**Five-finger robot hand, left**

**Who needs it**
- We supply makers of child-size humanoid robots. They want a finished hand to bolt on, not a development project.
- Their robots pick up household objects, carry bags and gesture near people.

**What it must do**
- Close each finger on command. Move the thumb round the palm and bend it, each on its own command.
- Wrap the fingers round objects, and grip smooth things without marking them.
- Grip with 50 N in total, shared by five fingertips.
- Carry 15 kg hooked on the four fingers.
- Keep its hold when the power fails.
- Finish any full movement within 0.5 s.
- Swing the thumb through at least 80° and bend it through at least 50°.
- Bring a fingertip back to within 0.3 mm.
- Show its status by a light visible from every side.

**Size and mass**
- At most 175 mm from the wrist's end face to the longest fingertip.
- At most 85 mm across palm and straight fingers, thumb excluded.
- Palm at most 30 mm thick within 20 mm of the finger roots.
- Mass 359 g.
- The forearm has room for wires only.

**Fit to the robot**
- Forearm socket: 34 mm bore, 7 mm deep, 36.6 mm outside.
- Four radial M2.5 screws at 90°, 3 mm from the hand's end face.
- One central six-way plug, 2 mm pitch: two supply, CAN high, CAN low, two ground.
- 24 V DC, 48 W at most, CAN FD.

**Environment**
- Indoors, IP30.

**Business**
- 1,000 hands a year.
- Factory cost below $1,500, for a selling price near $3,500.
- Processes and suppliers are open.

**Design reasoning**

**What a finger has to carry**

1. **The hook load sets the strength.** 15 kg is 150 N, or 37.5 N a finger. A bag handle never lies evenly, so I let one finger take twice its share: 75 N at about 30 mm from its root is 2.25 N m.
2. **The grip sets the motors.** 50 N over five pads is 10 N each. I plan each stroke at 0.4 s, which leaves 0.1 s for starting and stopping.

**Eleven joints from six motors**

3. **One drive per finger, two for the thumb.** A motor at every joint would add five motors of at least 15 g, or 75 g, with wires through the fingers. It loses on mass and price. Instead, a rigid strut curls each fingertip as the finger bends. A tendon only pulls, and it stretches. On the index, the strut's line passes 4.2 mm from the knuckle and 3.3 mm from the middle joint, so the tip starts to curl 1.3 times as fast as the finger bends.
4. **Worms hold the load.** Gears that can be driven backwards would need six brakes. A single-start worm with a 4.8° lead stays below the friction angle of greased steel, about 6° at a coefficient of 0.1. It wastes over half the power, which I accept.

**A drive that fits in a knuckle**

5. **Motor and ratio.** A 10 x 29 mm gear motor gives 1.5 mN m rated, and turns at 50,000 rpm unloaded. Through 64:1 and 24:1, at 75% and 45% efficiency, that is 0.78 N m rated and 1.14 N m at peak, at 195°/s unloaded. The thumb has 12 x 25 mm motors: 0.79 N m for the swing, 1.17 N m for the bend.
6. **Grip check.** The straight middle finger is the worst. Its pad is 51.8 mm from the knuckle, and the tip's extra turn adds 26.4 mm: 0.778 N m / 78.2 mm = 9.9 N. All five together reach about 60 N.
7. **Steel wheel.** The hook load puts 2.25 N m / 4.8 mm = 470 N on module 0.4 teeth, an estimated 700 MPa in bending. Bronze would yield, so the wheel is 42CrMo4 at 48 HRC, against a harder, polished worm.
8. **Bearings.** An F3-8M thrust bearing, rated 590 N at rest, takes the 470 N either way between two shoulders of the worm, so the gearhead sees none of it. A 618/4 ball bearing takes the side load: 0.39 x 470 = 183 N, against 225 N.
9. **One set for all six axes.** Worm, wheel, shaft, bearings and cup are the same everywhere. The price aim decides this: 6,000 equal sets a year, not 1,000 each of several.

**Four motors abreast, and a thumb**

10. **Palm.** The knuckles stand about 17 mm apart, so four motors lie side by side, each behind its finger. They lean 18° from their fingers' line toward the palm side, which frees room behind their rear ends for the driver board. A milled 7075 frame carries them to the wrist.
11. **Thumb.** The swing motor sits in the palm. Putting the bend motor there too would need a second drive through the swing axis. It rides in the thumb instead, and its worm walks round a wheel fixed to the swivel. The cost is one moving cable.

**Metal under load, silicone at the touch**

12. **Finger segments.** Each is pressed on six-sided keys, whose seats in the ears are 1.3 mm thick. At 2.25 N m the loaded halves of the flats bear about 220 MPa on average, too much for cast aluminium. They are tempered 42CrMo4, which costs mass. The tips carry less and are A356.
13. **Skins.** Pads, palm and thumb boot are silicone; the shells are PC-ABS with 1.2 mm walls.

**Play, wires and power**

14. **Springs.** A torsion spring at each tip joint and one on the thumb's swing axis keep the play on one side.
15. **Wires.** No wire enters the four fingers. Five motors have flat tails. The bend motor's 1.8 mm lead is bedded at thumb, swivel and frame, and hangs in free loops of 49 and 30 mm between them.
16. **Power.** The board makes 12 V at 3.5 A, or 42 W, for the motors. Their peaks add up to 6.4 A, so the controller shares the current out.

**Making 1,000 a year**

- Investment casting: segments, tips, struts, swivel. There are four different fingers, so each tool makes only 1,000 parts a year. Wax dies suit that and the price; metal injection moulds don't.
- Milling: frame and worm housings, from 7075.
- Turning: flange, shafts, pins, cups, nuts, lock rings, bushes; worms, then case-hardened and ground.
- Plunge hobbing, then lapping: wheels.
- Laser: thumb link, bronze eyes (their round stems are then turned), acrylic light ring.
- Moulding: two shells; silicone pads and boot.
- Coiling: springs, from hard stainless wire.
- Reflow soldering: two circuit boards.
- Bought: gear motors, bearings, shims, dowels, screws, connectors.

**Assembly and service**

1. Build each worm with its bearings and two picked shims, and lock it in its housing. Add motor and wheel.
2. Bond the pads; fit springs, bushes and struts to the tips; pin the tips to their segments.
3. Press a bronze eye into each finger's housing, set the finger over it, press the wheel shaft through and pin the strut to the eye.
4. Build the thumb on its swivel.
5. Put dowel, light ring and flange on the frame, then thumb and finger modules.
6. Fit the driver board, plug in, and home each axis on its metal stop.
7. Screw on the back shell, then the palm shell. Press in the palm pad and bond the boot.

A finger comes off as a module with two screws, once the shells and the driver board are off. The boot's bond must be cut first.

**Check against the brief**

- Separate commands: met, six drives.
- Wrapping and non-marking grip: to be tested on objects.
- Grip 50 N: to be tested; calculated at about 60 N at rated torque. The middle finger alone falls just short of 10 N.
- Hook 15 kg: to be tested; the bearings have margin at double share. Each finger's two M2 screws aren't shown to: 2.8 mm from the edge its housing tilts on, they take about 400 N each, so their grade and preload must be worked out.
- Hold without power: to be tested under vibration, since the friction margin is small. A dropped bag can hurt someone, so worms that creep must give way to thicker ones with a flatter lead; that costs some grip, which must then be worked out again.
- 0.5 s: to be tested; 0.40 s at planned speed plus 0.1 s for starting and stopping. The planned speeds lie close to the motors' unloaded speeds. The swing's 230°/s is all but its unloaded 231°/s, before boot and spring slow it: its loaded speed must be worked out, and a faster gearhead fitted if it falls short.
- Thumb travel: met, 91° and 59° against 80° and 50°.
- Return within 0.3 mm: to be tested. Position is read at the motors, not the joints.
- Status light: missed in part. The ring shows all round the wrist, but its lamps run straight off the supply, so it tells only that the hand has power. A seventh wire between the boards must let the controller switch them.
- Length: met, 158 of 175 mm. Width: met, 74 of 85 mm. Palm thickness: met, 27 of 30 mm.
- Mass 359 g: missed. I estimate 401 g; the steel segments are part of the price of the hook load. Titanium segments, 44% lighter but dearer, won't save all 42 g: can the robot carry the rest?
- Wires only in the forearm: met; motors and boards sit in the hand.
- Wrist fit: met at nominal sizes; spigot and bore are both 34 mm, so the spigot still needs a tolerance that gives clearance. Collar and M2.5 threads agree too. Plug: met, six ways at 2 mm pitch. CAN FD: not shown until the board's circuit is drawn and tested.
- 24 V: open for the same reason; the converter is planned for 12 to 48 V. 48 W: to be tested; the controller limits the supply to 2 A, but 42 W for the motors leaves only 6 W for losses and electronics. Six motors can't all pull at peak together.
- IP30: to be tested. The finger joints are open. A gap that admits a 2.5 mm rod needs a cover.
- Cost: not costed; quotes must show it below $1,500. The shared drive, six motors instead of eleven, wax dies and laser-cut link serve it.

Known weak spots:
- Worm contact pressure is high, an estimated 0.85 GPa rated and 1.3 GPa at the thumb's peak. It needs a life test.
- There is no overload clutch, only a current limit. A bar wedged between pad and palm could put an estimated 660 N on the 590 N thrust bearing, and so about 260 N on the 225 N ball bearing. Both must give way to stronger ones, since closing more slowly would break the 0.5 s limit. A child's finger could be caught there too: the controller must stop at the first touch and open again unless the host then asks for grip, and a way to open the hand without power has to be worked out. How light a touch it feels through the worm is to be tested.
- Boot and swing spring take about a seventh of the swing's rated torque.

The model below has none of these changes yet. The vibration test, the finger screws, the swing's speed, the bearing overload, the board's circuit, freeing a caught finger and the lamp wire hold up its release; the mass waits for the buyer.

design.py (build123d, millimetres) builds the pieces and their assembly, and ends with product, the parts list, where each made piece names the folder of its shop programs. Its other words: bodies: what moves as one, the first standing still; joins: how the copies of a body hold; joints: a tree, each at 0 in the pose drawn; loops: pins that close a linkage; couples: gears, screws, belts and cables; springs: their two ends; cables: drawn only; order: each copy with the way it comes from, and how far; show: about six seconds of the product at work; stands: false if it is held, hung or bolted down; mounted: what a wall, door or bench holds; slings: cloth or cord fast to two bodies; bends: pressed aside as the other moves; part_of: the larger machine; carries: the load of its use; yearly: how many are made in a year; spec: the ratings, loads, sizes and flows of such a product; drives: what moves each axis; tools: tool points with their payload. Part 1 of 3:

FILE: design.py
import math
from functools import cache
from itertools import accumulate, groupby
from typing import NamedTuple

from build123d import *


# ---------------------------------------------------------------- fingers
# A finger's own axes: X along its knuckle shaft, Y toward the back of the hand, Z toward its tip.


class Finger(NamedTuple):
    knuckle: tuple  # middle of the knuckle shaft
    splay: float  # toward the little finger
    roll: float  # the outer fingers turn their pads inward
    lean: float  # toward the palm side
    first: float  # knuckle to middle joint
    second: float  # middle joint to tip
    curl: float  # how far the tip curves toward the palm side
    travel: float


FINGERS = {
    "Index": Finger((-26.1, 6.3, 84), -6.7, 7, 4.5, 28.5, 33.3, 5.3, 72),
    "Middle": Finger((-8.7, 7, 87.8), -2.7, 1, 5, 33, 37.6, 6.6, 72),
    "Ring": Finger((8.9, 7.4, 86.7), 2, -2, 3, 30, 34.8, 4, 72),
    "Little": Finger((26.3, 6.2, 83.1), 6.8, -8, 4.5, 25.3, 28.4, 5.7, 74),
}
FINGER_FULLNESS, TIP_FULLNESS = 3.15, 2.7  # 2 is an ellipse, 6 nearly square
KNUCKLE_EAR_R, JOINT_EAR_R = 4.2, 4.1
KNUCKLE_GAP, JOINT_GAP = 11.3, 8.6  # between the ears of the first segment
SEGMENT_BORE, BORE_TAPER, BORE_RISE = (-4.4, 6.2), 0.7, 2.3  # y of its palm side and its back, and how much it widens toward the knuckle and its back rises
HOOD_EDGE = [(8.2, 3.5, 2.5), (13, 4.2)]  # y, z of the first segment's edge over the knuckle
KNUCKLE_EDGE = (-5.7, 9.3)  # y, z where the knuckle window's rim ends, short of a feather edge
KNUCKLE_WINDOW, JOINT_WINDOW = 9.8, 7.8  # how far the windows reach from their axes
SPRING_REACH = 13  # from the middle joint, the bore's back is flat for the spring's leg
SEAM = 0.3
SIDE_PLAY = 0.2  # between a cast fork and the bushes in it
PAD_START = 6.8
TIP_PAD_T = 1.7
FURROW_W, FURROW_DEPTH, PRINT_WRAP = 0.4, 0.13, 1.9  # the pads' fingerprints, and how many radians they reach round to each side
PRINT_L, LINE_PITCH, THUMB_WHORL = 18.6, 0.75, (-6, 3.5, 6.4)  # the loops' length from the tip, and the level lines below them; the whorl's place and radius
LOOPS, THUMB_LOOPS, LOOP_DEPTH, LOOP_RISE, LOOP_SLANT = (14, 0.9), (5, 1.25), 11.5, 0.2, 30  # number and pitch; their core from the tip; each loop's centre stands higher than the last
NAIL_W, NAIL_L, NAIL_DEPTH = 7, 9.7, 0.3
TIP_SLOT, TIP_SLOT_TOP = 4.6, 4
TONGUE_L, TONGUE_ARCH, TONGUE_R = 3.5, (0.9, 10), 0.8  # the tip's tongue in the back of the middle joint: the arch's rise and radius, and its corners
ANCHOR = (-5.2, -3)  # y, z of the strut's fixed pin from the knuckle
LEVER = (2.2, -4.3)  # y, z of the strut's upper pin from the middle joint
ANCHOR_PIN_D, LEVER_PIN_D = 2, 1.5
ANCHOR_EYE_R, LEVER_EYE_R = 2.3, 1.8
FORK_W, FORK_GAP, STRUT_NECK, STRUT_HEAD = 6.4, 3.4, 2.4, 3
STRUT_CROOK = 1.4  # takes the strut round the coil when the finger is closed
BRONZE_EYE_D, BRONZE_EYE_W = 4.8, 3.2
EYE_STEM_D, EYE_STEM, EYE_LEAN = 3, (-6.6, -1.9), 12  # the stem's ends from the pin; it leans toward the back, as the strut pushes

# ---------------------------------------------------------------- springs, but for the fingers' coils
# Each presses its joint open with more than the weight can ask, and winds up as it closes: the play always lies where a grip puts it.


class Spring(NamedTuple):
    wire: float
    preload: float  # degrees that it is wound up, as drawn
    start: float  # where the first leg meets the coil, about the joint's axis
    steps: list  # feed, turn about the wire, bend, its radius, its pitch


SPRINGS = {
    "Torsion spring": Spring(0.5, 80, -24, [(7.9, 0, 69, 1, 0), (5.2, 180, 2439, 2.55, 0.55), (4.2, 0, 0, 0, 0)]),  # 7 to 15 N mm, from the bore's back to the lever pin
    "Thumb spring": Spring(0.6, 115, 22, [(10.8, 0, 2978, 2.55, 0.63), (5.5, 0, 0, 0, 0)]),  # 16 to 25 N mm, likewise
    "Swing spring": Spring(0.8, 120, 33, [(4.4, 0, 90, 1.2, 0), (4.4, -90, 2700, 4.88, -0.85), (6.5, 0, 0, 0, 0)]),  # 27 to 53 N mm, from the swing housing to the swivel
}

# ---------------------------------------------------------------- pivots
# A wheel shaft steps down from +X to -X: a key in the first ear, a journal, a key in the wheel, a journal, a key in the second ear.
SHAFT_L, JOURNALS, KEY_FLATS, KEY_STEP, KEY_PRESS, KEY_LEAD = 13.9, (4.5, 3.8), (4.5, 3.9, 3.3), 0.15, 0.02, 0.35
PIN_D, JOINT_PIN_L, THUMB_PIN_L = 3, 10.8, 18
BUSH_WALL, BUSH_FLANGE_T, SHAFT_FLANGE_D, JOINT_BUSH_L = 0.5, 0.35, 6.4, 3.8
RUNNING, PRESS, DOWEL_PRESS = 0.03, 0.02, 0.01  # on the diameter
LEAD_IN = 0.3
HEAD_D, THUMB_HEAD_D, HEAD_H = 5.4, 4, 0.6
PIVOT_SCREW_L, PIN_THREAD = 3, 3.7
M2, M2_CORE, M2_CLEAR, M2_HEAD_ROOM, M2_COUNTERSINK = 2, 1.6, 2.2, 4.3, 4.5

# ---------------------------------------------------------------- worm drives, with the same worm, wheel and bearings in all six
# A housing's own axes: X along the wheel's shaft, Y toward the worm, Z along the worm away from the motor.
MODULE, TEETH, PRESSURE_ANGLE, BACKLASH = 0.4, 24, 20, 0.03
WORM_D, WHEEL_D = 4.8, MODULE * TEETH
WORM_LEAD = math.pi * MODULE
LEAD_ANGLE = math.degrees(math.atan(MODULE / WORM_D))  # 4.8 degrees: it holds by itself
CENTRES = (WORM_D + WHEEL_D) / 2
# Shim, end play and machining can lift the worm by 0.22: its shoulder stands 0.45 from the bush's flange, and its ball bearing 0.4 from the wheel's teeth.
WORM_THREAD = (-2.7, 2.05)
WORM_NECK_D, WORM_COLLAR_D, WORM_COLLAR_T, WORM_TIP_D, WORM_TIP_END = 3.6, 5, 0.5, 2, 4.4
WHEEL_OD, WHEEL_FACE, WHEEL_HUB_D, WHEEL_HUB_W, SECTOR_TEETH = 10.6, 3, 6.2, 6.05, 9
WORM_TILT = 18  # the finger motors lean into the palm
HOUSING_W, HOUSING_SLOT, BARREL_R, BARREL_STEP = 11, 6.8, 5.8, -9.6
CHEEK_FOOT, WHEEL_FLOOR, BRIDGE, BRIDGE_R = -4.6, -5.6, (2.85, 5.2), 2.3
HOOD_BORE, HOOD_R, HOOD_FOOT = 6, 3.8, -3.6  # the thumb's two worms run under a closed hood, which keeps the boot and the lead off them
HOME_STOP = [(-5.5, -5, 0.4), (-3.3, -2.9, 2.5), (-4.1, -0.5, 2)]  # y, z of the lobe on the bend housing's cheeks that meets the link's pin
WORM_BUSH_L, WORM_FLANGE_D = 1.5, 4
BEARING_D, BEARING_OD, BEARING_W, BEARING_TOP = 4, 9, 2.5, -5  # 618/4, the open 684, free to slide in its seat: 225 N at rest, against 0.39 of the worm's thrust, which is 185 N under the hook load
BEARING_SEAT, BEARING_BORE = BEARING_D + 0.006, BEARING_D - 0.004  # the worm's m5 seat and the ring's bore, each at the middle of its tolerance
# The thrust bearing floats between two shoulders of the worm and two of a cup: either way, the worm presses one washer and the housing backs the other.
THRUST_D, THRUST_OD, THRUST_W = 3, 8, 3.5  # F3-8M: 590 N at rest, against 230 to 470 N from the hook load
# Each of its two gaps has its own shim, picked from 0.05 to 0.25 in steps of 0.01 once the bearing, the worm's stem and the cup's depth are measured.
END_PLAY, SHIM_T, WORM_SHIM, RING_SHIM = 0.02, 0.15, (3, 6), (6, 8)  # bore, outside
CUP_BORE, CUP_HOLE, CUP_FLOOR, SEAT_BREAK = 8.3, 7, 0.5, 0.05  # the cup stands on a flat, bored step; its broken edge and the ball bearing's round corner lead that bearing in
NUT_THREAD, NUT_PITCH, NUT_FLATS, NUT_H, NUT_RELIEF, SKIRT_D, SKIRT_L = 2.5, 0.45, 4.5, 1.8, 0.9, 3.8, 0.7
RING_THREAD, RING_PITCH, RING_L, RING_HOLE, RING_SLOTS = 10, 0.5, 1.8, 5.8, (8, 1.5)  # over both slots, and their width
BLOCK_LEDGE, HOUSING_END = -11.9, -18
GEARHEAD_D, GEARHEAD_L, MOTOR_FACE, MOTOR_FLAT, SET_SCREW_Z, SET_SCREW_L = 10, 10, -13.6, 0.4, -16, 4
BEARING_BOTTOM, RING_NOSE = BEARING_TOP - BEARING_W, MOTOR_FACE + RING_L
THRUST_BOTTOM = RING_NOSE + SHIM_T
THRUST_TOP = THRUST_BOTTOM + THRUST_W
MOTOR_SIZES = {"Finger": (10, 29), "Swing": (12, 25), "Bend": (12, 25)}  # diameter, and length with the gearhead
TANG_T, TANG_L, OUTPUT_DEPTH = 1.3, 1.4, 2.7
TAB_SEAT = -1.6  # y of the face that a housing is screwed down on
TAB_HOLES = [(-3.2, -15.2), (3.2, -15.2)]  # x, z
RAIL_HOLES = [(0.4, -7.8), (0.4, -13.2)]  # y, z of the bend housing's cross holes

# ---------------------------------------------------------------- thumb
SWING_AT, SWING_ANGLE, SWING_RANGE = (-14.2, -3.4, 32), 33, (-30, 61)
BEND_AT, BEND_TWIST = (-2.3, 19.6, -5.5), 13.7  # on the swivel
THUMB_RISE, BEND_RANGE = 34.6, (-10, 49)
SECTOR_TURNS = {"Finger": -30, "Swing": -15, "Bend": 15}  # where the middle of each sector stands, in degrees from the worm, by whole teeth
THUMB_JOINT = (-6.1, 50)  # y, z of the tip joint from the bend axis
THUMB_ANCHOR, THUMB_LEVER, LINK_T, LINK_EYE_R = (5.3, 1.9), (-5.6, 1), 4, 1.6
FORK_INSIDE, FORK_OUTSIDE, SWIVEL_WEB, SWIVEL_EAR_R, ARBOR_END, SPRING_POST = 11.6, 15, (5.3, 7.1), 4.2, -15.6, (-6.9, -4.3)
SPRING_LIP_Z, SPRING_LIP_REACH = (-15.9, -14.7), 1  # the lip on the post's end, over which the swing spring's leg is hooked: it keeps the coil on its arbor
THUMB_LEVER_PIN_L = 10
THUMB_EAR_R, THUMB_BOSS_D, THUMB_BOSS_W, THUMB_FULLNESS = 4.7, (8.4, 5.8), 19.2, 2.4
THUMB_GAP, THUMB_SLOT = HOUSING_W + 0.1, 6
THUMB_HUB_W = THUMB_GAP - 2 * SIDE_PLAY
THUMB_TUBE_START, THUMB_BORE_STEP, RAIL_T, RAIL_STOCK = 29, 39, 1.9, 0.4
THUMB_COVER = (7.2, 10.6, 1.1)  # the cover in the thumb's back: width, length from the tip joint, and the slot at its end
COVER_ROWS, COVER_TONGUE = [(-11, 7.5, -6.6, 10.3), (-5.5, 7.5, -6.5, 10.5), (-0.8, 7.5, -7, 10)], (4.8, -1)  # its bulge, as THUMB_ROWS; width and end of its tongue over the joint
LINK_ROOF = 3  # y of the channel in which the link swings
LEAD_D, TAIL_T, HARNESS_T = 1.8, 0.3, 0.7  # the bend motor's jacketed lead, the other motors' flat tails, and the flat harness
# The lead is bedded in neutral-curing (alkoxy) RTV silicone, which leaves the boards' copper alone, in three grooves: in the thumb's tube, between two ribs on the swivel, and across a tab of the frame
LEAD_GROOVE, CLIP_AT, CLIP_ANGLE, CLIP_RIB, EAR_ROUND = 2, (1.5, 5.5), 120, 1.2, 0.9  # the grooves' width; x, z and slope on the swivel's web
LEAD_TAB, LEAD_TAB_Z, TAB_ANGLE = (-12.2, 5.4, 41.5), (39.7, 44), 35  # the tab's groove climbs toward the back, which aims the loop away from the frame's spine
LEAD_ARCH = 48  # z to which the upper plate is cut back over that loop
# z from the tip joint, half width, palm side, back
THUMB_ROWS = [(-23, 8.9, -8.4, 9.6), (-11, 8.9, -8.4, 9.6), (-5, 8.8, -8.3, 9.3), (0, 8.8, -7.8, 8.7), (7, 8.7, -7.3, 7.4)]
THUMB_TIP_ROWS = [(-6, 8.8, -7.4, 9.3), (0, 8.8, -7.9, 8.7), (5, 8.7, -8.6, 7.6), (10, 8.2, -8.4, 6.2), (15, 7.4, -7.4, 5.5), (20, 5.6, -5.2, 4.9), (23, 3.5, -2.6, 4.1), (24.2, 1.8, -0.6, 3.2), (24.6, 0.6, 0.7, 2.1)]
BELLOWS_ANGLE, BELLOWS_OFFSET, BELLOWS_FULLNESS, FOLD_R = 41.5, 5.7, 2.2, (0.4, 1.5)
BELLOWS_WALL, CUFF_LIP, CUFF_SHIFT = 0.8, 0.4, -0.2
BEAD_Z, BEAD_H = (33.6, 34.6), 0.55  # the bead on the thumb's tube that keeps the cuff up
# distance from the wrist axis, height, tilt, half height, half width; the sections twist into line with the thumb's fork
BELLOWS_RINGS = [
    (25.6, 33.2, 0, 18.6, 12.1), (26.4, 33.2, 0, 18.6, 12.1), (31.4, 34.5, 3.5, 17.9, 12.5),
    (31.6, 35, 4, 20.2, 14.4), (38.2, 36.2, 9.5, 18.3, 14.3), (38.7, 36.9, 10.5, 15.2, 11.9), (43.2, 39.5, 14.5, 14.1, 11.2),
    (43.4, 40.3, 15, 17, 14), (47.8, 42.3, 18.5, 15.7, 13.7), (48.1, 42.7, 19, 12.6, 10.8), (52.4, 45.5, 24, 11.3, 10.5),
    (52.5, 46, 24.5, 14.2, 13), (56.5, 48.3, 29, 13.2, 12.6), (57, 48.9, 30, 10.4, 10.2), (61.5, 51.9, 34, 9.8, 9.7),
]
THENAR_MOUTH = (25.2, 20.5, 13.8)  # the ball of the thumb: distance from the wrist axis, half height, half width
MOUTH_RIM = (0.9, 0.25)  # its round rim: radius, and how far it stands proud
# where it runs out in the palm, for every 30 degrees from its bottom round the palm side: part of the half width, z
THENAR_FOOT = [(-0.9, 11.6), (-0.48, 12.6), (-0.06, 19.5), (0.11, 32), (0.04, 46), (-0.21, 55), (-0.52, 59.5), (-0.88, 57), (-0.99, 46), (-1, 33), (-1, 22), (-0.995, 13.8)]
FLAP_Z, FLAP_W, FLAP_T = (18, 52), 3, 0.9  # the boot's flap inside the back shell

# ---------------------------------------------------------------- palm
# z, thumb edge, little edge, seam, then for the palm side and the back: y, fullness, flat middle, arch, depth of the grooves between the fingers
PALM_ROWS = [
    (11.3, -18.2, 18.2, 0, (-18.2, 2, 0, 0, 0), (18.2, 2, 0, 0, 0)),
    (16, -20.8, 21.5, 1.8, (-17.6, 2.1, 0, 0, 0), (18.5, 2.1, 0, 0, 0)),
    (23, -23.8, 25.8, 3.6, (-16.2, 2.2, 1, 0, 0), (19, 2.2, 1, 0, 0)),
    (30, -26, 28.8, 4.4, (-15, 2.3, 3, 0, 0), (19.4, 2.3, 3, 0, 0)),
    (40, -28.9, 31.8, 4.7, (-11.9, 2.4, 10, 0, 0), (19.8, 2.4, 7, 0, 0)),
    (50, -31.8, 33.5, 4.9, (-8.2, 2.5, 18, 0, 0), (20, 2.5, 12, 0, 0)),
    (58, -33.2, 34.2, 5.1, (-6.8, 2.6, 22, 0, 0), (20, 2.6, 17, 0.3, 0.2)),
    (66, -33.6, 34.4, 5.4, (-6, 2.7, 24, 0, 0), (20, 2.7, 21, 0.7, 0.8)),
    (72, -33.8, 34.2, 5.7, (-5.4, 2.8, 25, 0, 0.3), (20, 2.9, 24, 0.9, 1.9)),
    (77, -33.8, 34, 6, (-4.6, 2.8, 25.5, 0, 2.4), (20, 3, 25.5, 1, 4.4)),
    (82, -33.9, 34.1, 6.2, (-3.2, 2.8, 25.5, 0, 5.4), (20, 3.1, 26, 1.3, 6.8)),
    (88, -34.2, 34.4, 6.3, (-2.2, 2.8, 25.5, 0, 5.4), (19.6, 3.1, 26.5, 1.8, 7)),
    (94, -34.5, 34.7, 6.4, (-2, 2.8, 25.5, 0, 5.4), (18.3, 3.1, 26.5, 2.2, 6.4)),
]
GROOVE_W, GROOVES = 1.7, (-0.508, 0, 0.502)  # as parts of the half width
WEBS, WEB_SLOT = [(-17.1, 77.4), (0.1, 79.8), (17.2, 77)], 1.4  # x, z of the crotch between two fingers
SHELL_WALL, PAD_T, DRAFT = 1.2, 1, 1.5
PAD_EDGE = [(-36.5, 62.8), (-33, 64.2), (-31.5, 67), (-29, 70.2), (-24, 72.5), (-18, 73.6), (-13, 75.5), (-7.4, 76.5), (0, 75.7), (7, 75.8), (12.6, 74.8), (18.3, 72.5), (25, 71.3), (31, 70.4), (33.6, 68.6), (37, 66.6)]
CREASES = [
    [(-11, 72.8), (1, 65.2), (14.3, 59.7), (31.5, 57.2)],
    [(-29, 67.2), (-15.7, 64.7), (-2.4, 58), (11, 47.5), (27, 31.5)],
    [(-29, 62.8), (-15.7, 61.3), (-4, 55.7), (6, 43.8), (13, 26.8), (15.6, 15.3)],
]
CREASE_W, CREASE_DEPTH = 0.6, 0.3
BOOT_SEAM = [(-40, 61), (15.9, 10)]  # the boot meets the pad in the third crease, and from its ends straight on to these points
DOT_R, DOT_H, DOT_MARGIN, DOT_ROWS, DOT_PITCHES = 0.6, 0.28, 1.5, 1.9, (2.6, 2.9, 3.1)  # from a crease to its first row, from row to row, and along each crease
DOT_FIELD = [(-28, 60), (-26, 68), (-8, 74), (9, 73.5), (19, 70), (31, 68), (31, 50), (27, 33), (21, 23), (14, 15), (-4, 15), (-5, 22), (-6.5, 30), (-6.5, 42), (-10, 50), (-17, 55.5), (-28, 57.5)]
PAD_RIM, RIM_END = 2.2, 18.8  # of white shell in front of the seam, along the little finger's edge, and the z where it starts
PEG_D, PEG_GRIP, BARB_D, BARB_L = 2, 0.1, 2.8, 0.8
PAD_PEGS = [(-24, 65), (-13, 68), (2, 68), (16, 66), (27, 62), (5, 50), (23, 41), (15, 34), (19, 26)]  # x, z
GATE_LIP_Y = 14  # from the wrist axis to the edge of the lip inside each shell's rim
THUMB_NOTCH = (0.5, 15.5, 55)  # the palm shell's opening under the ball of the thumb: x, bottom, top

# ---------------------------------------------------------------- wrist
SPIGOT_D, SPIGOT_H, COLLAR_D, FLANGE_H, RING_T = 34, 7, 36.6, 10.2, 1
MOUNT_THREAD, MOUNT_PITCH, MOUNT_Z = 2.5, 0.45, 3  # four radial M2.5 for the forearm
FLANGE_SCREW_R, NOTCH_W, NOTCH_H = 14, 5, 2.1
FLANGE_SCREWS = [(FLANGE_SCREW_R * math.cos(math.radians(a)), FLANGE_SCREW_R * math.sin(math.radians(a))) for a in (45, 135, 225, 315)]
FLANGE_SCREW_L, LEG_THREAD = 10, 2 * M2  # the screws hold on 3.1 of the thread in the frame's legs
PILOT_D, FLANGE_DOWEL, FLANGE_DOWEL_D, FLANGE_DOWEL_L = 32, (13.4, 0), 2, 6  # the frame's legs stand in a recess, and a dowel clocks them
RING_BORE, FLANGE_BORE, LEDGE, MOUNT_DEPTH = PILOT_D + 0.2, 14.4, 9, 4
WRIST_BOARD_D, BOARD_T, WRIST_BOARD_HOLES, WRIST_BOARD_THREAD = 22.6, 1, [(-8.85, 0), (8.85, 0)], 3.6

# ---------------------------------------------------------------- frame and driver board
FOOT_W, FOOT_Z, LEG_D = 24, (12.4, 15.4), 4.4
LOWER_PLATE, UPPER_PLATE, POST_BACK, BOARD_Y = (-9, -2.8), (-2.5, 0.3), 11, 13.2
POST_D, BOSS_D, POST_TOP = 5, 5.4, 25.6
BACK_SCREWS = [(-15.8, 63), (16, 63), (-5.5, 18.3)]  # x, z
PALM_SCREWS = [(-8, 59), (22.5, 57), (4.5, 20.5)]
BOARD_SCREWS = [(-5.5, 23.4), (9.5, 23.4), (0.3, 54)]
GAP_PAD = (2, 23.4, 10, 4, 0.8)  # carries the converter's heat from the board into the frame: x, z, length, width, thickness as fitted
BOARD_OUTLINE = [(-10, 21.3), (13, 21.3), (17.3, 27), (17.3, 36.5), (23, 41), (27.2, 51), (27.2, 57), (-27.2, 57), (-27.2, 52), (-21.5, 41), (-14.5, 36.5), (-14.5, 27)]
# sockets at the edges of the board's back: x, z, and the way the mouth faces from +z toward +x
MOTOR_SOCKETS = {"Index": (-22, 54.2, 0), "Middle": (-7.2, 54.2, 0), "Ring": (7.9, 54.2, 0), "Little": (22, 54.2, 0), "Swing": (14.6, 31.8, 90), "Bend": (-10.6, 32, -90)}
SUPPLY_SOCKET = (2, 24.6, 180)
WRIST_SOCKET, HARNESS_SOCKET = (0, 0), (SUPPLY_SOCKET[0], -0.2)  # x, y under and on the wrist board
HARNESS_CORES = ["VIN", "VIN", "CANH", "CANL", "GND", "GND"]  # from the thumb's side to the little finger's, at both ends
# width, thickness, length: Hirose FH34 with 14 ways, DF52 with 7 and with 6, Molex Milli-Grid with 6
CONNECTORS = {"Tail": (9, 1, 3.8), "Motor": (7.8, 1.75, 2.8), "Harness": (7, 1.75, 2.8), "Wrist": (8.65, 6.3, 6.4)}
SOCKET_FLOOR, PLUG_GRIP, PLUG_PRESS = 1.25, 1.6, 0.02


# ================================================================ shapes that several pieces share


def polar(r, degrees, about=(0, 0)):
    return about[0] + r * math.cos(math.radians(degrees)), about[1] + r * math.sin(math.radians(degrees))


def tangent(point, r, side, about=(0, 0)):
    """Where a line from point touches the circle of radius r; side 1 is anticlockwise from the point."""
    dx, dy = point[0] - about[0], point[1] - about[1]
    return polar(r, math.degrees(math.atan2(dy, dx) + side * math.acos(r / math.hypot(dx, dy))), about)


def outline(*corners):
    """A face from corners (u, v) or (u, v, radius)."""
    ends = []
    for before, here, after in zip(corners[-1:] + corners[:-1], corners, corners[1:] + corners[:1]):
        p = Vector(*here[:2])
        if len(here) == 2:
            ends.append((p, None, p))
            continue
        a, b = (Vector(*before[:2]) - p).normalized(), (Vector(*after[:2]) - p).normalized()
        half = math.radians(a.get_angle(b)) / 2
        ends.append((p + a * here[2] / math.tan(half), p + (a + b).normalized() * (here[2] / math.sin(half) - here[2]), p + b * here[2] / math.tan(half)))
    edges = []
    for (start, middle, end), following in zip(ends, ends[1:] + ends[:1]):
        if middle is not None:
            edges.append(Edge.make_three_point_arc(start, middle, end))
        if (following[0] - end).length > 1e-6:
            edges.append(Edge.make_line(end, following[0]))
    face = Face(Wire(edges))
    return face if face.normal_at().Z > 0 else -face


def mirrored(*half):
    """Corners of an outline that is the same left and right."""
    return (*half, *((-c[0], *c[1:]) for c in half[::-1]))


def disc(r, at=(0, 0)):
    return Face(Wire.make_circle(r, Plane((*at, 0))))


def merged(*faces):
    return (faces[0] + faces[1:]).faces()[0]


def across(face, width, start=None):
    """A side profile (y, z) drawn out along X, about the middle unless start is given."""
    return Solid.extrude(Plane.YZ.offset(-width / 2 if start is None else start) * face, (width, 0, 0))


def through(face, y0, y1):
    """A front profile (x, z) drawn out along Y."""
    return Solid.extrude(Plane.XZ.offset(-y0) * face, (0, y1 - y0, 0))


def upright(face, z0, z1):
    """A plan (x, y) drawn out along Z."""
    return Solid.extrude(Pos(0, 0, z0) * face, (0, 0, z1 - z0))


def rod(d, start, way, length):
    return Solid.make_cylinder(d / 2, length, Plane(start, z_dir=way))


def cross_rod(d, at=(0, 0), width=40):
    return rod(d, (-width / 2, *at), (1, 0, 0), width)


def turned(*corners):
    """A profile (r, z) revolved about Z."""
    return Solid.revolve(Plane.XZ * outline(*corners), 360, Axis.Z)


def lead_in(d, at, way):
    """The chamfer at the mouth of a bore."""
    return Plane(at, z_dir=way) * Solid.make_cone(d / 2 + LEAD_IN, d / 2 - LEAD_IN, 2 * LEAD_IN)


def lead_ins(d, width, at=(0, 0)):
    """Chamfers at both ends of a cross hole."""
    return [lead_in(d, (side * width / 2, *at), (-side, 0, 0)) for side in (1, -1)]


def tapped(at, way, depth, d=M2, pitch=0.4):
    """A blind thread, with the core hole and the drill's point beyond it."""
    core, end = (d - pitch) / 2, depth + 2 * pitch
    return Plane(at, z_dir=way) * turned((0, 0), (d / 2, 0), (d / 2, depth), (core, depth), (core, end), (0, end + 0.6 * core))


def key_corners(flats):
    """A hexagon whose side on the first axis stands further out, so that it enters its seat one way only."""
    corners = [polar(flats / math.sqrt(3), 30 + 60 * k) for k in range(6)]
    slide = KEY_STEP / math.cos(math.radians(30))
    return [polar(slide, -30, corners[0]), *corners[1:5], polar(slide, 30, corners[5])]


def key(flats):
    return outline(*key_corners(flats))


def head_recesses(length, at=(0, 0), d=HEAD_D):
    """Seats at both ends of a cross hole, for screw heads or the flanges of bushes."""
    return [rod(d + 0.2, (side * length / 2, *at), (side, 0, 0), 9) for side in (1, -1)]


def ear_seats():
    """What a wheel shaft and its two screws take from a fork; Z is along the shaft."""
    mouth = lead_in(KEY_FLATS[0], (0, 0, SHAFT_L / 2), (0, 0, -1))
    return [upright(key(KEY_FLATS[0]), 4, 9), upright(key(KEY_FLATS[2]), -9, -4), mouth, *[ALONG_X.inverse() * seat for seat in head_recesses(SHAFT_L)]]


def between(rows, stations, s):
    """The row at s, on curves that pass through the given rows and never overshoot them."""
    k = max(0, min(sum(t <= s for t in stations) - 1, len(rows) - 2))
    rate = lambda i: [(v - u) / (stations[i + 1] - stations[i]) for u, v in zip(rows[i], rows[i + 1])]
    slope = lambda i: rate(min(i, len(rows) - 2)) if i in (0, len(rows) - 1) else [2 * p * q / (p + q) if p * q > 0 else 0 for p, q in zip(rate(i - 1), rate(i))]
    h = stations[k + 1] - stations[k]
    t = (s - stations[k]) / h
    return [(1 + 2 * t) * (1 - t) ** 2 * a + t * (1 - t) ** 2 * h * p + t * t * (3 - 2 * t) * b + t * t * (t - 1) * h * q for a, b, p, q in zip(rows[k], rows[k + 1], slope(k), slope(k + 1))]


def evenly(rows, count):
    """Rows at even steps along the skin: a loft through uneven sections bulges."""
    stations = [0, *accumulate(math.hypot(b[0] - a[0], max(abs(v - u) for u, v in zip(a[1:], b[1:]))) for a, b in zip(rows, rows[1:]))]
    return [between(rows, stations, stations[-1] * i / (count - 1)) for i in range(count)]


def oval(a, b, fullness, x=0.0, y=0.0):
    """A closed section, a by b from its middle, in a left and a right half."""
    halves = []
    for side in (1, -1):
        turns = [math.pi * k / 12 for k in range(13)]
        reach = [(abs(math.sin(t)) ** fullness + abs(math.cos(t)) ** fullness) ** (-1 / fullness) for t in turns]
        points = [Vector(x + side * a * r * math.sin(t), y - side * b * r * math.cos(t)) for t, r in zip(turns, reach)]
        speed = side * a * math.pi / 12
        halves.append(Edge.make_spline(points, [Vector(speed, 0), Vector(-speed, 0)], parameters=list(range(13)), scale=False))
    return Wire(halves)


def limb(rows, fullness, count=12):
    """A smooth solid along Z through rows (z, half width, palm side, back)."""
    return Solid.make_loft([Pos(0, 0, z) * oval(w, (y1 - y0) / 2, fullness, y=(y0 + y1) / 2) for z, w, y0, y1 in evenly(rows, count)])


def sunk(rows, depth):
    """The rows of a fingertip, that much under its skin."""
    end = rows[-1][0]
    return [(z - depth * max(0, 1 - (end - z) / 7) ** 2, w - depth * min(1, w / 4.5), y0 + depth * min(1, (y1 - y0) / 8), y1 - depth * min(1, (y1 - y0) / 8)) for z, w, y0, y1 in rows]


# ================================================================ where things stand

ALONG_X = Location(Plane.YZ)  # lays a turned piece along a joint's axis
TILT = Rot(-WORM_TILT, 0, 0)
ON_WORM = Pos(0, CENTRES, 0)
SWIVEL = Pos(*SWING_AT) * Rot(0, 0, 90 + SWING_ANGLE)
BEND_FORK = Pos(*BEND_AT) * Rot(0, -BEND_TWIST, 0)
THUMB = SWIVEL * BEND_FORK * Rot(THUMB_RISE - 90, 0, 0)
THUMB_TIP = THUMB * Pos(0, *THUMB_JOINT)
BELLOWS = Rot(0, 0, 90 + BELLOWS_ANGLE) * Pos(BELLOWS_OFFSET, 0, 0)  # Y points along the thumb


def knuckle(name):
    f = FINGERS[name]
    return Pos(*f.knuckle) * Rot(0, f.splay, 0) * Rot(0, 0, f.roll) * Rot(f.lean, 0, 0)


def middle_joint(name):
    return knuckle(name) * Pos(0, 0, FINGERS[name].first)


def strut_line(name):
    """Length and slope of the line between a strut's pins."""
    dy, dz = LEVER[0] - ANCHOR[0], FINGERS[name].first + LEVER[1] - ANCHOR[1]
    return math.hypot(dy, dz), math.degrees(math.atan2(dy, dz))


HOUSINGS = {name: knuckle(name) * TILT for name in FINGERS} | {"Swing": Location(Plane(SWING_AT, x_dir=(0, 0, 1), z_dir=(-1, 0, 0))), "Bend": THUMB * Rot(180, 0, 0)}
KIND = dict.fromkeys(FINGERS, "Finger") | {"Swing": "Swing", "Bend": "Bend"}
WHEELS = {name: at * Rot(SECTOR_TURNS[KIND[name]], 0, 0) * ALONG_X for name, at in HOUSINGS.items()}
KNUCKLE_WHEEL = TILT * Rot(SECTOR_TURNS["Finger"], 0, 0) * ALONG_X  # in a finger's own axes
EYE = Pos(0, *ANCHOR) * Rot(EYE_LEAN, 0, 0)


# ================================================================ fingers


def segment_rows(name):
    n = FINGERS[name].first
    return [(-6, 7.6, -6.7, 11.1), (4, 7.4, -6.4, 10.4), (n / 2 + 2, 6.7, -5.9, 8.5), (n, 5.9, -5.4, 7), (n + 6, 5.7, -5.3, 6.4)]


def tip_rows(name):
    f = FINGERS[name]
    n, rows = f.second, []
    for z, w, thick in [(-8, 6, 12.8), (0, 5.9, 12.4), (6, 5.8, 11.4), (0.45 * n, 5.7, 10.4), (n - 11, 5.7, 10.4), (n - 6, 5.6, 9.4), (n - 3, 5, 7.6), (n - 1, 3.5, 4.8), (n - 0.2, 1.8, 2.4), (n, 0.6, 0.8)]:
        y = 0.8 - (f.curl + 0.8) * (max(z, 0) / n) ** 2
        rows.append((z, w, y - thick / 2, y + thick / 2))
    return rows


def tongue_end(z, half):
    """The arched end of a tip's tongue, with its round corners, and all above it; seen from the back."""
    return outline((-half, z + 12), (-half, z, TONGUE_R), (0, z + TONGUE_ARCH[0], TONGUE_ARCH[1]), (half, z, TONGUE_R), (half, z + 12))


def segment_cuts(name):
    """What the die forms of a first segment: its side profile, the room of each end's slide, and the two windows."""
    n = FINGERS[name].first
    front, shoulder = KNUCKLE_EDGE, (8, n - 1.2)
    side = merged(
        outline((-12, 10), front, tangent(front, KNUCKLE_EAR_R, 1), tangent(HOOD_EDGE[0][:2], KNUCKLE_EAR_R, -1), *HOOD_EDGE, (13, n - 1.2), shoulder,
                tangent(shoulder, JOINT_EAR_R, 1, (0, n)), tangent((-4.5, n - 6), JOINT_EAR_R, -1, (0, n)), (-4.5, n - 6), (-12, n - 6)),
        disc(KNUCKLE_EAR_R), disc(JOINT_EAR_R, (0, n)))
    g, j, (palm, back) = KNUCKLE_GAP / 2, JOINT_GAP / 2, SEGMENT_BORE
    knuckle_room = across(merged(outline((-12, -8), (12, -8), (12, 2), (5, 4), (-4, 6), (-12, 6)), disc(8.1)), KNUCKLE_GAP)
    section = lambda w, y0, y1, z: Pos(0, 0, z) * outline(*mirrored((w, y0, 3.2), (w, y1, 3.2))).outer_wire()
    bore = Solid.make_loft([section(g - 0.05, palm - BORE_TAPER, back + BORE_RISE, 2), section(g - BORE_TAPER + 0.2, palm - 0.2, back, n - SPRING_REACH), section(g - BORE_TAPER, palm, back, n - JOINT_WINDOW)], ruled=True)
    neck = upright(outline(*mirrored((j, palm, 2.9), (j, back, 2.2))), n - JOINT_WINDOW, n + 8)
    joint_room = across(merged(outline((-12, n - 4), (0, n - 4), (0, n + 8), (-12, n + 8)), disc(7.15, (0, n))), JOINT_GAP)
    notch = through(tongue_end(n - TONGUE_L - SEAM, j), 0, 12)
    windows = [through(outline(*mirrored((g, 0), (g, KNUCKLE_WINDOW, 3.8))), -12, -2), through(outline(*mirrored((j, n - JOINT_WINDOW, 2.4), (j, n))), -12, -2)]
    strut_room = across(outline((-5.6, 5), (0, 5), (0, 12.5), (palm, 12.5)), 6)
    return across(side, 20), [knuckle_room, bore, neck, joint_room, notch, strut_room], windows


def segment_casting(name):
    keep, rooms, windows = segment_cuts(name)
    with BuildPart() as part:
        add(limb(segment_rows(name), FINGER_FULLNESS))
        add(keep, mode=Mode.INTERSECT)
        for room in rooms + windows:
            add(room, mode=Mode.SUBTRACT)
    return part.part


@cache
def make_segment(name):
    """First finger segment: a tapering tube with two ears and a window at each end. It is tempered steel, since the keys in its thin ears carry the hook load."""
    n = FINGERS[name].first
    with BuildPart() as part:
        add(segment_casting(name))
        add([KNUCKLE_WHEEL * seat for seat in ear_seats()], mode=Mode.SUBTRACT)
        add([cross_rod(PIN_D, (0, n)), *head_recesses(JOINT_PIN_L, (0, n))], mode=Mode.SUBTRACT)
    return part.part


def pad_zone(name):
    """The side profile of all that a finger's pad covers."""
    if name == "Thumb":
        return outline((2.2, 27), (0.7, 7.6, 2.5), (-10, 3), (-10, 27))
    rows = tip_rows(name)
    line = [((y0 + y1) / 2 + 0.9, z) for z, w, y0, y1 in rows[3:7]]
    start, end = (1.4, PAD_START + 2), (line[-1][0] - 1.9, rows[-1][0] + 2)
    edges = [Edge.make_spline([Vector(*p) for p in (start, *line, end)]), Edge.make_tangent_arc(start, (0, -1), (-0.4, PAD_START + 0.2))]
    return Face(Wire(edges + Wire.make_polygon([(-0.4, PAD_START + 0.2), (-14, PAD_START - 1), (-14, end[1]), end], close=False).edges()))


def tip_form(name):
    return (THUMB_TIP_ROWS, THUMB_FULLNESS) if name == "Thumb" else (tip_rows(name), TIP_FULLNESS)


@cache
def tip_skin(name, depth=0.0):
    rows, fullness = tip_form(name)
    return limb(sunk(rows, depth), fullness, 22)


@cache
def pad_bed(name):
    """The core under a pad; it widens right up to the pad's edge, so that it leaves the die."""
    rows, fullness = tip_form(name)
    return limb([(z, w, y0, y1 + (4.4 if name == "Thumb" else 2.4)) for z, w, y0, y1 in sunk(rows, TIP_PAD_T)], fullness, 22)


def pad_room(name):
    """The recess in a fingertip that its pad fills."""
    return across(pad_zone(name), 24) - pad_bed(name)


def nail(name):
    end, w, length = (THUMB_TIP_ROWS[-1][0], 9, 14) if name == "Thumb" else (FINGERS[name].second, NAIL_W, NAIL_L)
    middle = 2.5 if name == "Thumb" else 2.2 - FINGERS[name].curl
    return through(outline(*mirrored((w / 2, end - length, w * 0.42), (w / 2, end - 1.4, w * 0.3))), middle, 12) - tip_skin(name, NAIL_DEPTH)


def hub_width(name):
    return THUMB_HUB_W if name == "Thumb" else JOINT_GAP - 2 * SIDE_PLAY


def bush_seats(name):
    """Between the seats of a hub's two flanged bushes, which stand proud of it and take the side load."""
    return hub_width(name) + SIDE_PLAY - 2 * BUSH_FLANGE_T


def hub_cuts(name):
    """A tip's hub: its side profile, the room beside it for the ears of the first segment, and the slot for the strut."""
    if name == "Thumb":
        over, shoulder, gap = THUMB_EAR_R + SEAM, (10.5, -0.1), THUMB_SLOT
        front, slot = [(0, 0), tangent((-12, 2.2), over, -1), (-12, 2.2)], [(12, -12), (12, -0.4), (7.2, -0.4), (7.2, 1.8), (-2, 4), (-12, 5)]
        cheek = merged(outline((-12, 6), (-12, 1), tangent((-12, 1), 4, 1), tangent((12, -1.2), 4, -1), (12, -1.2), (12, 6)), disc(4))
    else:
        over, shoulder, gap = JOINT_EAR_R + SEAM, (8, -0.8), TIP_SLOT
        front, slot = [(0, over), (-12, over + 2)], [(4.9, -12), (4.9, TIP_SLOT_TOP, 0.8), (-12, TIP_SLOT_TOP)]
        cheek = outline((-12, 6), (-12, -1), (-5, -1), (-3.4, -6.2, 2.8), (3.5, -6.2, 2), (4.9, -TONGUE_L), (12, -TONGUE_L), (12, 6))
    hub, ears = hub_width(name), merged(outline((-12, -12), (12, -12), (12, shoulder[1]), shoulder, tangent(shoulder, over, 1), *front), disc(over))
    return across(merged(cheek, outline(*mirrored((20, 5), (20, 50)))), 24), [across(ears, 6, hub / 2), across(ears, 6, -hub / 2 - 6)], across(outline((-12, -12), *slot), gap)


def tip_casting(name):
    keep, ears, slot = hub_cuts(name)
    with BuildPart() as part:
        add(tip_skin(name))
        add(keep, mode=Mode.INTERSECT)
        add(slot, mode=Mode.SUBTRACT)
        add(pad_room(name), mode=Mode.SUBTRACT)
        add(nail(name), mode=Mode.SUBTRACT)
        if name != "Thumb":
            corners = outline(*mirrored((8, -8), (8, 1.2 - TONGUE_L))) - tongue_end(-TONGUE_L, hub_width(name) / 2)
            add(through(corners.face(), 4.9, 12), mode=Mode.SUBTRACT)
    return part.part


@cache
def make_tip(name):
    """Fingertip or thumb tip with its nail, a forked hub, and a core under the pad."""
    lever = THUMB_LEVER if name == "Thumb" else LEVER
    with BuildPart() as part:
        add(tip_casting(name))
        add(hub_cuts(name)[1], mode=Mode.SUBTRACT)
        add([cross_rod(PIN_D + 2 * BUSH_WALL), cross_rod(LEVER_PIN_D - DOWEL_PRESS, lever), *head_recesses(bush_seats(name))], mode=Mode.SUBTRACT)
        add(lead_ins(PIN_D + 2 * BUSH_WALL, bush_seats(name)) + lead_ins(LEVER_PIN_D, hub_width(name), lever), mode=Mode.SUBTRACT)
    return part.part


def fingerprint(name):
    """A pad's furrows as rows of (distance round it, z): slanted loops that open into arches toward the tip, and below them level lines, or on the thumb a whorl."""
    rows, (*whorl, whorl_r), thumb = tip_form(name)[0], THUMB_WHORL, name == "Thumb"
    (count, pitch), end, half, lines = THUMB_LOOPS if thumb else LOOPS, rows[-1][0], PRINT_WRAP * rows[3][1], []
    free = lambda p: abs(p[0]) < half and p[1] < end - 0.9 and (math.dist(p, whorl) > whorl_r and p[1] > 1.5 if thumb else p[1] > end - PRINT_L)
    runs = lambda points, kept: [list(run) for inside, run in groupby(points, kept) if inside]
    for k in range(count):
        r, centre, steps = (k + 0.5) * pitch, (0, end - LOOP_DEPTH + k * LOOP_RISE), 4 + 2 * k
        arc = [polar(r, LOOP_SLANT + 180 * i / steps, centre) for i in range(steps + 1)]
        right, left = ([polar(i, LOOP_SLANT - 90, start) for i in range(1, 18)] for start in (arc[0], arc[-1]))
        loop = right[::-1] + arc + left
        lines += runs(loop, free)
    if thumb:
        arches = [[(s * 0.7, end + 8.7 - 1.25 * pitch * k - 0.8 * math.hypot(s * 0.7, 5)) for s in range(-26, 27)] for k in range(11)]
        lines += [run for arch in arches for run in runs(arch, lambda p: free(p) and math.dist(p, centre) > r + 0.8 and min(math.dist(p, q) for q in loop) > 1)]
        lines += [[polar(whorl_r - k * pitch, angle, whorl) for angle in range(-20, 201, 20)] for k in (0.6, 1.6, 2.6, 3.6)]
    else:
        lines += [[(half * i / 8, end - PRINT_L - (k + 1) * LINE_PITCH) for i in range(-8, 9)] for k in range(int((end - PRINT_L - PAD_START) / LINE_PITCH) - 1)]
    return [line for line in lines if len(line) > 3]


@cache
def pad_skin(name):
    """A fingertip's outside, with the furrows in it."""
    rows, fullness = tip_form(name)
    girth, fine = rows[3][1], evenly(rows, 22)

    def skin(s, z):
        (w, y0, y1), t = between([r[1:] for r in fine], [r[0] for r in fine], z), s / girth
        r = (abs(math.sin(t)) ** fullness + abs(math.cos(t)) ** fullness) ** (-1 / fullness)
        return Vector(w * r * math.sin(t), (y0 + y1) / 2 - (y1 - y0) / 2 * r * math.cos(t), z)

    def furrow(line):
        """A wedge along the line."""
        corners = []
        for k, (s, z) in enumerate(line):
            out = (skin(s + 0.05, z) - skin(s - 0.05, z)).cross(skin(s, z + 0.05) - skin(s, z - 0.05)).normalized()
            aside = (skin(*line[min(k + 1, len(line) - 1)]) - skin(*line[max(k - 1, 0)])).cross(out).normalized()
            corners.append([skin(s, z) + out * up * FURROW_DEPTH + aside * side * FURROW_W for up, side in ((-1, 0), (0.6, 0.8), (0.6, -0.8))])
        steps = [0, *accumulate(map(math.dist, line, line[1:]))]
        rails = [Edge.make_spline(list(points), parameters=steps) for points in zip(*corners)]
        return Solid(Shell([Face.make_surface_from_curves(rails[k - 1], rails[k]) for k in range(3)] + [Face(Wire.make_polygon(corners[k])) for k in (0, -1)])).fix()

    with BuildPart() as part:
        add(tip_skin(name))
        add([furrow(line) for line in fingerprint(name)], mode=Mode.SUBTRACT)
    return part.part

@cache
def make_pad(name):
    """Ridged silicone pad."""
    with BuildPart() as part:
        add(pad_skin(name))
        add(across(pad_zone(name), 24), mode=Mode.INTERSECT)
        add(pad_bed(name), mode=Mode.SUBTRACT)
    return part.part


def strut_casting(name):
    n = strut_line(name)[0]
    shank = outline((-2.2, 0.6), (0.6, 0), (0.6, 5), (1.2 + STRUT_CROOK, n - 4, 8), (1.5, n + 0.6), (-1, n - 1), (STRUT_CROOK - 1.1, n - 3.4, 3), (-1.35, 8), (-1.35, 6))
    side = merged(shank, disc(ANCHOR_EYE_R), disc(LEVER_EYE_R, (0, n)))
    plan = outline(*mirrored((FORK_W / 2, -3), (FORK_W / 2, 2.8, 4), (STRUT_NECK / 2, 10.5, 6), (STRUT_NECK / 2, n - 3.6), (STRUT_HEAD / 2, n - 2.2), (STRUT_HEAD / 2, n + 3)))
    with BuildPart() as part:
        add(across(side, FORK_W + 2))
        add(through(plan, -5, 5), mode=Mode.INTERSECT)
        add(through(outline(*mirrored((FORK_GAP / 2, -4), (FORK_GAP / 2, BRONZE_EYE_D / 2 + 0.4, 0.4))), -5, 5), mode=Mode.SUBTRACT)
    return part.part


@cache
def make_strut(name):
    """Forked strut from the bronze eye to the fingertip's hub: it curls the tip as the finger bends. Its lower pin is pressed into the fork, and turns in the eye."""
    with BuildPart() as part:
        add(strut_casting(name))
        add([cross_rod(ANCHOR_PIN_D - DOWEL_PRESS), cross_rod(LEVER_PIN_D + RUNNING, (0, strut_line(name)[0]))], mode=Mode.SUBTRACT)
        add(lead_ins(ANCHOR_PIN_D, FORK_W), mode=Mode.SUBTRACT)
    return part.part


def stem_profile():
    (end, neck), r = EYE_STEM, (EYE_STEM_D + PRESS) / 2
    return [(r - LEAD_IN, end), (r, end + LEAD_IN), (r, neck)]


@cache
def make_eye():
    """Rod end that anchors a strut: its stem is pressed to the bottom of a hole in the knuckle block, and a grip pushes it home."""
    (end, neck), r = EYE_STEM, BRONZE_EYE_D / 2
    with BuildPart() as part:
        add(across((disc(r) & outline(*mirrored((r + 1, neck), (r + 1, r + 1)))).face(), BRONZE_EYE_W))
        add(turned((0, end), *stem_profile(), (0, neck)))
        add(cross_rod(ANCHOR_PIN_D + RUNNING), mode=Mode.SUBTRACT)
    return part.part


def bent(steps, at=Location()):
    """The edges of a wire that starts along X and bends toward Y, and the middle of its coil."""
    edges = []
    for feed, turn, angle, r, pitch in steps:
        edges.append(at * Edge.make_line((0, 0), (feed, 0)))
        centre, rise = at * Pos(feed, 0) * Rot(turn, 0, 0) * Pos(0, r) * Rot(0, 0, -90), pitch * angle / 360
        if pitch:
            edges.append(centre * Rot(180 * (pitch < 0), 0, 0) * Edge.make_helix(abs(pitch), abs(rise), r, lefthand=pitch < 0))
            coil = centre * Pos(0, 0, rise / 2)
        elif angle:
            edges.append(centre * Edge.make_circle(r, start_angle=0, end_angle=angle))
        at = centre * Rot(0, 0, angle) * Pos(r, 0, rise) * Rot(0, 0, 90)
    return edges, coil


def spring_start(name):
    """Where the wire starts, with the coil round Z."""
    return Rot(0, 0, SPRINGS[name].start) * bent(SPRINGS[name].steps)[1].inverse()


def spring_path(name):
    return bent(SPRINGS[name].steps, spring_start(name))[0]


@cache
def make_spring(name):
    """Torsion spring. In a tip its coil rides on the two bushes, and the lever pin keeps both legs wound up until the joint is pinned."""
    path = spring_path(name)
    with BuildPart() as part:
        with BuildSketch(Plane(path[0] @ 0, z_dir=path[0] % 0)):
            Circle(SPRINGS[name].wire / 2)
        sweep(path=Wire(path), is_frenet=True)
    return part.part


# ================================================================ thumb


RAIL_FACE = THUMB_GAP / 2 + RAIL_T
LEAD_WAY = ((MOTOR_SIZES["Bend"][0] + LEAD_D) / 2 + 0.05, -CENTRES)  # x, y of the bend motor's lead beside its can


def thumb_gaps(gap):
    """Between the rails and between the ears."""
    joint = Pos(*THUMB_JOINT) * outline((-12, -8.4), (0, -8.4), (0, -4.6), (12, -4.6), (12, 8), (-12, 8))
    return [across(outline((-20, 0), (10, 0), (10, THUMB_TUBE_START - 3), (-20, THUMB_TUBE_START - 3)), gap), across(joint, gap)]


def thumb_cuts():
    """What the die forms of the first thumb segment: its side profile, the room of the lower slide and of the upper, and the openings in its back."""
    y, z = THUMB_JOINT
    scoop, shoulder = (-9.5, -11.5), (10.5, -3)
    side = merged(outline((-12, THUMB_TUBE_START - z), (12, THUMB_TUBE_START - z), (12, shoulder[1]), shoulder, tangent(shoulder, THUMB_EAR_R, 1), (0, 0), tangent(scoop, THUMB_EAR_R, -1), scoop, (-12, -11.5)), disc(THUMB_EAR_R))
    g, c, back, (wide, long, slot) = THUMB_GAP / 2 - RAIL_STOCK, LINK_T / 2 + 0.2, y + 6.7, THUMB_COVER
    bore = merged(outline(*mirrored((g, y - 7, 3.8), (g, back, 2.2))), outline(*mirrored((c, 0), (c, LINK_ROOF))))
    lead = outline((0, -CENTRES - 1), (LEAD_WAY[0] + 1, -CENTRES - 1, 0.95), (LEAD_WAY[0] + 1, -CENTRES + 1, 0.95), (0, -CENTRES + 1))
    lower = upright(merged(bore, disc(MOTOR_SIZES["Bend"][0] / 2 + 0.25, (0, -CENTRES)), lead), 0, THUMB_BORE_STEP)
    upper = upright(bore, THUMB_BORE_STEP, z + 8) + thumb_gaps(2 * g)[1]
    cover = lambda more: outline(*mirrored((wide / 2 + more, z - long - more, 1 + more), (wide / 2 + more, z)))
    seam = through((cover(0.4) - cover(0)).face(), back, 12) - Pos(0, y, z) * limb([(h, w - 0.3, y0 + 0.3, y1 - 0.3) for h, w, y0, y1 in THUMB_ROWS], THUMB_FULLNESS)
    vent = through(outline(*mirrored((wide / 2 - 0.6, z - long - slot + 0.2, 0.4), (wide / 2 - 0.6, z - long + 0.2, 0.4))), back - 1, 12)
    return Pos(0, y, z) * across(side, 24), [lower, upper], [through(outline(*mirrored((c, 0), (c, z - long))), 0, 12), seam, vent]


def thumb_cover():
    """The bulge over the link's channel, and its tongue."""
    (wide, long, slot), (narrow, end) = THUMB_COVER, COVER_TONGUE
    plan = outline(*mirrored((wide / 2, 0.2 - long, 0.8), (wide / 2, -7, 4), (narrow / 2, -4.8, 4), (narrow / 2, end, 1.8)))
    return Pos(0, *THUMB_JOINT) * (limb(COVER_ROWS, 2) & through(plan, LINK_ROOF - THUMB_JOINT[0], 12))


def thumb_segment_casting():
    keep, rooms, slots = thumb_cuts()
    inner, thick = THUMB_GAP / 2 - RAIL_STOCK, RAIL_T + RAIL_STOCK
    rail = outline((-3.6, 4.9, 1.5), (2.8, 4.9, 1.5), (2.8, 16, 6), (-0.2, THUMB_TUBE_START + 1), (-6, THUMB_TUBE_START + 1), (-3.6, 16, 6))
    z, w, y0, y1 = THUMB_ROWS[0]
    bead = Face(oval(w + BEAD_H, (y1 - y0) / 2 + BEAD_H, THUMB_FULLNESS, y=THUMB_JOINT[0] + (y0 + y1) / 2))
    (foot, top), half = THUMB_BOSS_D, THUMB_BOSS_W / 2
    with BuildPart() as part:
        add(Pos(0, *THUMB_JOINT) * limb(THUMB_ROWS, THUMB_FULLNESS))
        add(upright(bead, *BEAD_Z))
        add(keep, mode=Mode.INTERSECT)
        add(Pos(0, *THUMB_JOINT) * ALONG_X * turned((0, -half), (top / 2, -half, 0.5), (foot / 2, 2 - half), (foot / 2, half - 2), (top / 2, half, 0.5), (0, half)))
        add([across(rail, thick, inner), across(rail, thick, -inner - thick)])
        for room in rooms + slots:
            add(room, mode=Mode.SUBTRACT)
        add(thumb_cover())
    return part.part


@cache
def make_thumb_segment():
    """First thumb segment: a tube round the bend motor, on two rails; rails and ears are milled inside. Countersunk screws hold the rails to the bend housing by their cones, so they can't slip."""
    cone = Solid.make_cone(M2_COUNTERSINK / 2, 1, M2_COUNTERSINK / 2 - 1)
    with BuildPart() as part:
        add(thumb_segment_casting())
        add([gap - as_cast for gap, as_cast in zip(thumb_gaps(THUMB_GAP), thumb_gaps(THUMB_GAP - 2 * RAIL_STOCK))], mode=Mode.SUBTRACT)
        add([cross_rod(PIN_D, THUMB_JOINT)] + [cross_rod(M2_CLEAR, (-y, -z)) for y, z in RAIL_HOLES], mode=Mode.SUBTRACT)
        add([Plane((side * RAIL_FACE, -y, -z), z_dir=(-side, 0, 0)) * cone for y, z in RAIL_HOLES for side in (1, -1)], mode=Mode.SUBTRACT)
        add(head_recesses(THUMB_PIN_L, THUMB_JOINT, THUMB_HEAD_D), mode=Mode.SUBTRACT)
    return part.part


LINK_EYE = (THUMB_JOINT[0] + THUMB_LEVER[0], THUMB_JOINT[1] + THUMB_LEVER[1])


def link_outline():
    """The thumb link runs along the back of the bend motor and crosses to the pad side beyond its end. It is deepest at the elbow, which has a wide inner radius:
    a pinch loads it with 58 N rated and 87 at peak, or 105 and 160 MPa."""
    (a, b), (y, z) = THUMB_ANCHOR, LINK_EYE
    back = [(a + 1.4, b), (5.3, 22, 10), (2.3, 30, 12), (2.2, 47, 4), (-3.4, 47, 2), (-6, 45.6, 3), (-9.8, 46.2, 2.4), (y + 1.3, z)]
    bar = outline(*back, (y - 1.3, z), (-12.4, 43.1, 4), (-6.6, 43.2, 8), (-0.9, 44.8, 2.6), (-0.9, 28.4, 10), (2.3, 22.8, 8), (a - 1.4, b))
    link = merged(bar, disc(2.1, THUMB_ANCHOR), disc(LINK_EYE_R, LINK_EYE))
    return link.fillet_2d(2, [v for v in link.vertices() if b + 0.5 < v.Y < b + 2.1 or z - LINK_EYE_R < v.Y < z - 0.3])


@cache
def make_thumb_link():
    with BuildPart() as part:
        extrude(link_outline(), LINK_T, dir=(0, 0, 1))
        for at, d in ((THUMB_ANCHOR, ANCHOR_PIN_D), (LINK_EYE, LEVER_PIN_D)):
            with Locations(at):
                Hole((d + RUNNING) / 2)
    return part.part


SWIVEL_ANCHOR = tuple(Vector(*THUMB_ANCHOR).rotate(Axis.Z, THUMB_RISE - 90))[:2]
CLIP = Pos(CLIP_AT[0], SWIVEL_WEB[1] + LEAD_GROOVE / 2, CLIP_AT[1]) * Rot(0, 90 - CLIP_ANGLE, 0)  # Z along the lead
SWIVEL_SHAFTS = [SWIVEL.inverse() * WHEELS[name] for name in ("Swing", "Bend")]


def swivel_casting():
    near, far = SWIVEL_WEB
    root, r, half, ear = far - BEND_AT[1], SWIVEL_EAR_R, FORK_OUTSIDE / 2, (FORK_OUTSIDE - FORK_INSIDE) / 2
    swing_ear = merged(outline(*mirrored((r, 0), (r, near))), disc(r))
    y, z = SWIVEL_ANCHOR
    low = z - ANCHOR_EYE_R
    bend_ear = merged(outline((root, r), (0, r), (0, 0), polar(r, 35), polar(ANCHOR_EYE_R, 35, (y, z)), (y, z), (y, low), (root, low)), disc(r), disc(ANCHOR_EYE_R, (y, z)))
    on_fork = lambda x, h: tuple((BEND_FORK * Pos(x, 0, h)).position)[::2]
    post_end = [(x, SPRING_LIP_Z[0], 0.8) for x in SPRING_POST]
    web = outline(on_fork(half - ear, low), on_fork(half, low), on_fork(half, r), (r, half), (-r, half), on_fork(-half, r), on_fork(-half, low), *post_end, (SPRING_POST[1], -half), (r, -half))
    lip = outline(*post_end, *[(x, SPRING_LIP_Z[1]) for x in SPRING_POST[::-1]])
    with BuildPart() as part:
        add(through(web, near, far))
        add(through(lip, near - SPRING_LIP_REACH, near))
        for start, outer in ((FORK_INSIDE / 2, -1), (-half, 0)):
            cheek = across(bend_ear, ear, start)
            add(upright(swing_ear, start, start + ear))
            add(BEND_FORK * cheek.fillet(EAR_ROUND, cheek.faces().sort_by(Axis.X)[outer].edges().sort_by(Axis.Y)[1:]))
        with Locations(*[CLIP * Pos(side * (LEAD_GROOVE + CLIP_RIB) / 2, 0, 0) for side in (1, -1)]):
            Box(CLIP_RIB, LEAD_GROOVE, LEAD_GROOVE)
        add(upright(disc(r), ARBOR_END, -half))
        add(BEND_FORK * through(outline((half - 1.9, low - 1), (half + 1, low - 1), (half + 1, low + 1.9)), -20, 10), mode=Mode.SUBTRACT)  # a bevel that clears the bellows
    return part.part


@cache
def make_swivel():
    """Two forks back to back, and an arbor for the swing spring: one fork is keyed on the swing shaft, the other holds the bend shaft and the link's pin.
    The forks clear their housings as cast; the wheels' hubs locate them. Hidden by the boot."""
    with BuildPart() as part:
        add(swivel_casting())
        add([at * seat for at in SWIVEL_SHAFTS for seat in ear_seats()], mode=Mode.SUBTRACT)
        add([BEND_FORK * cut for cut in (cross_rod(ANCHOR_PIN_D - PRESS, SWIVEL_ANCHOR), *lead_ins(ANCHOR_PIN_D, FORK_OUTSIDE, SWIVEL_ANCHOR))], mode=Mode.SUBTRACT)
    return part.part
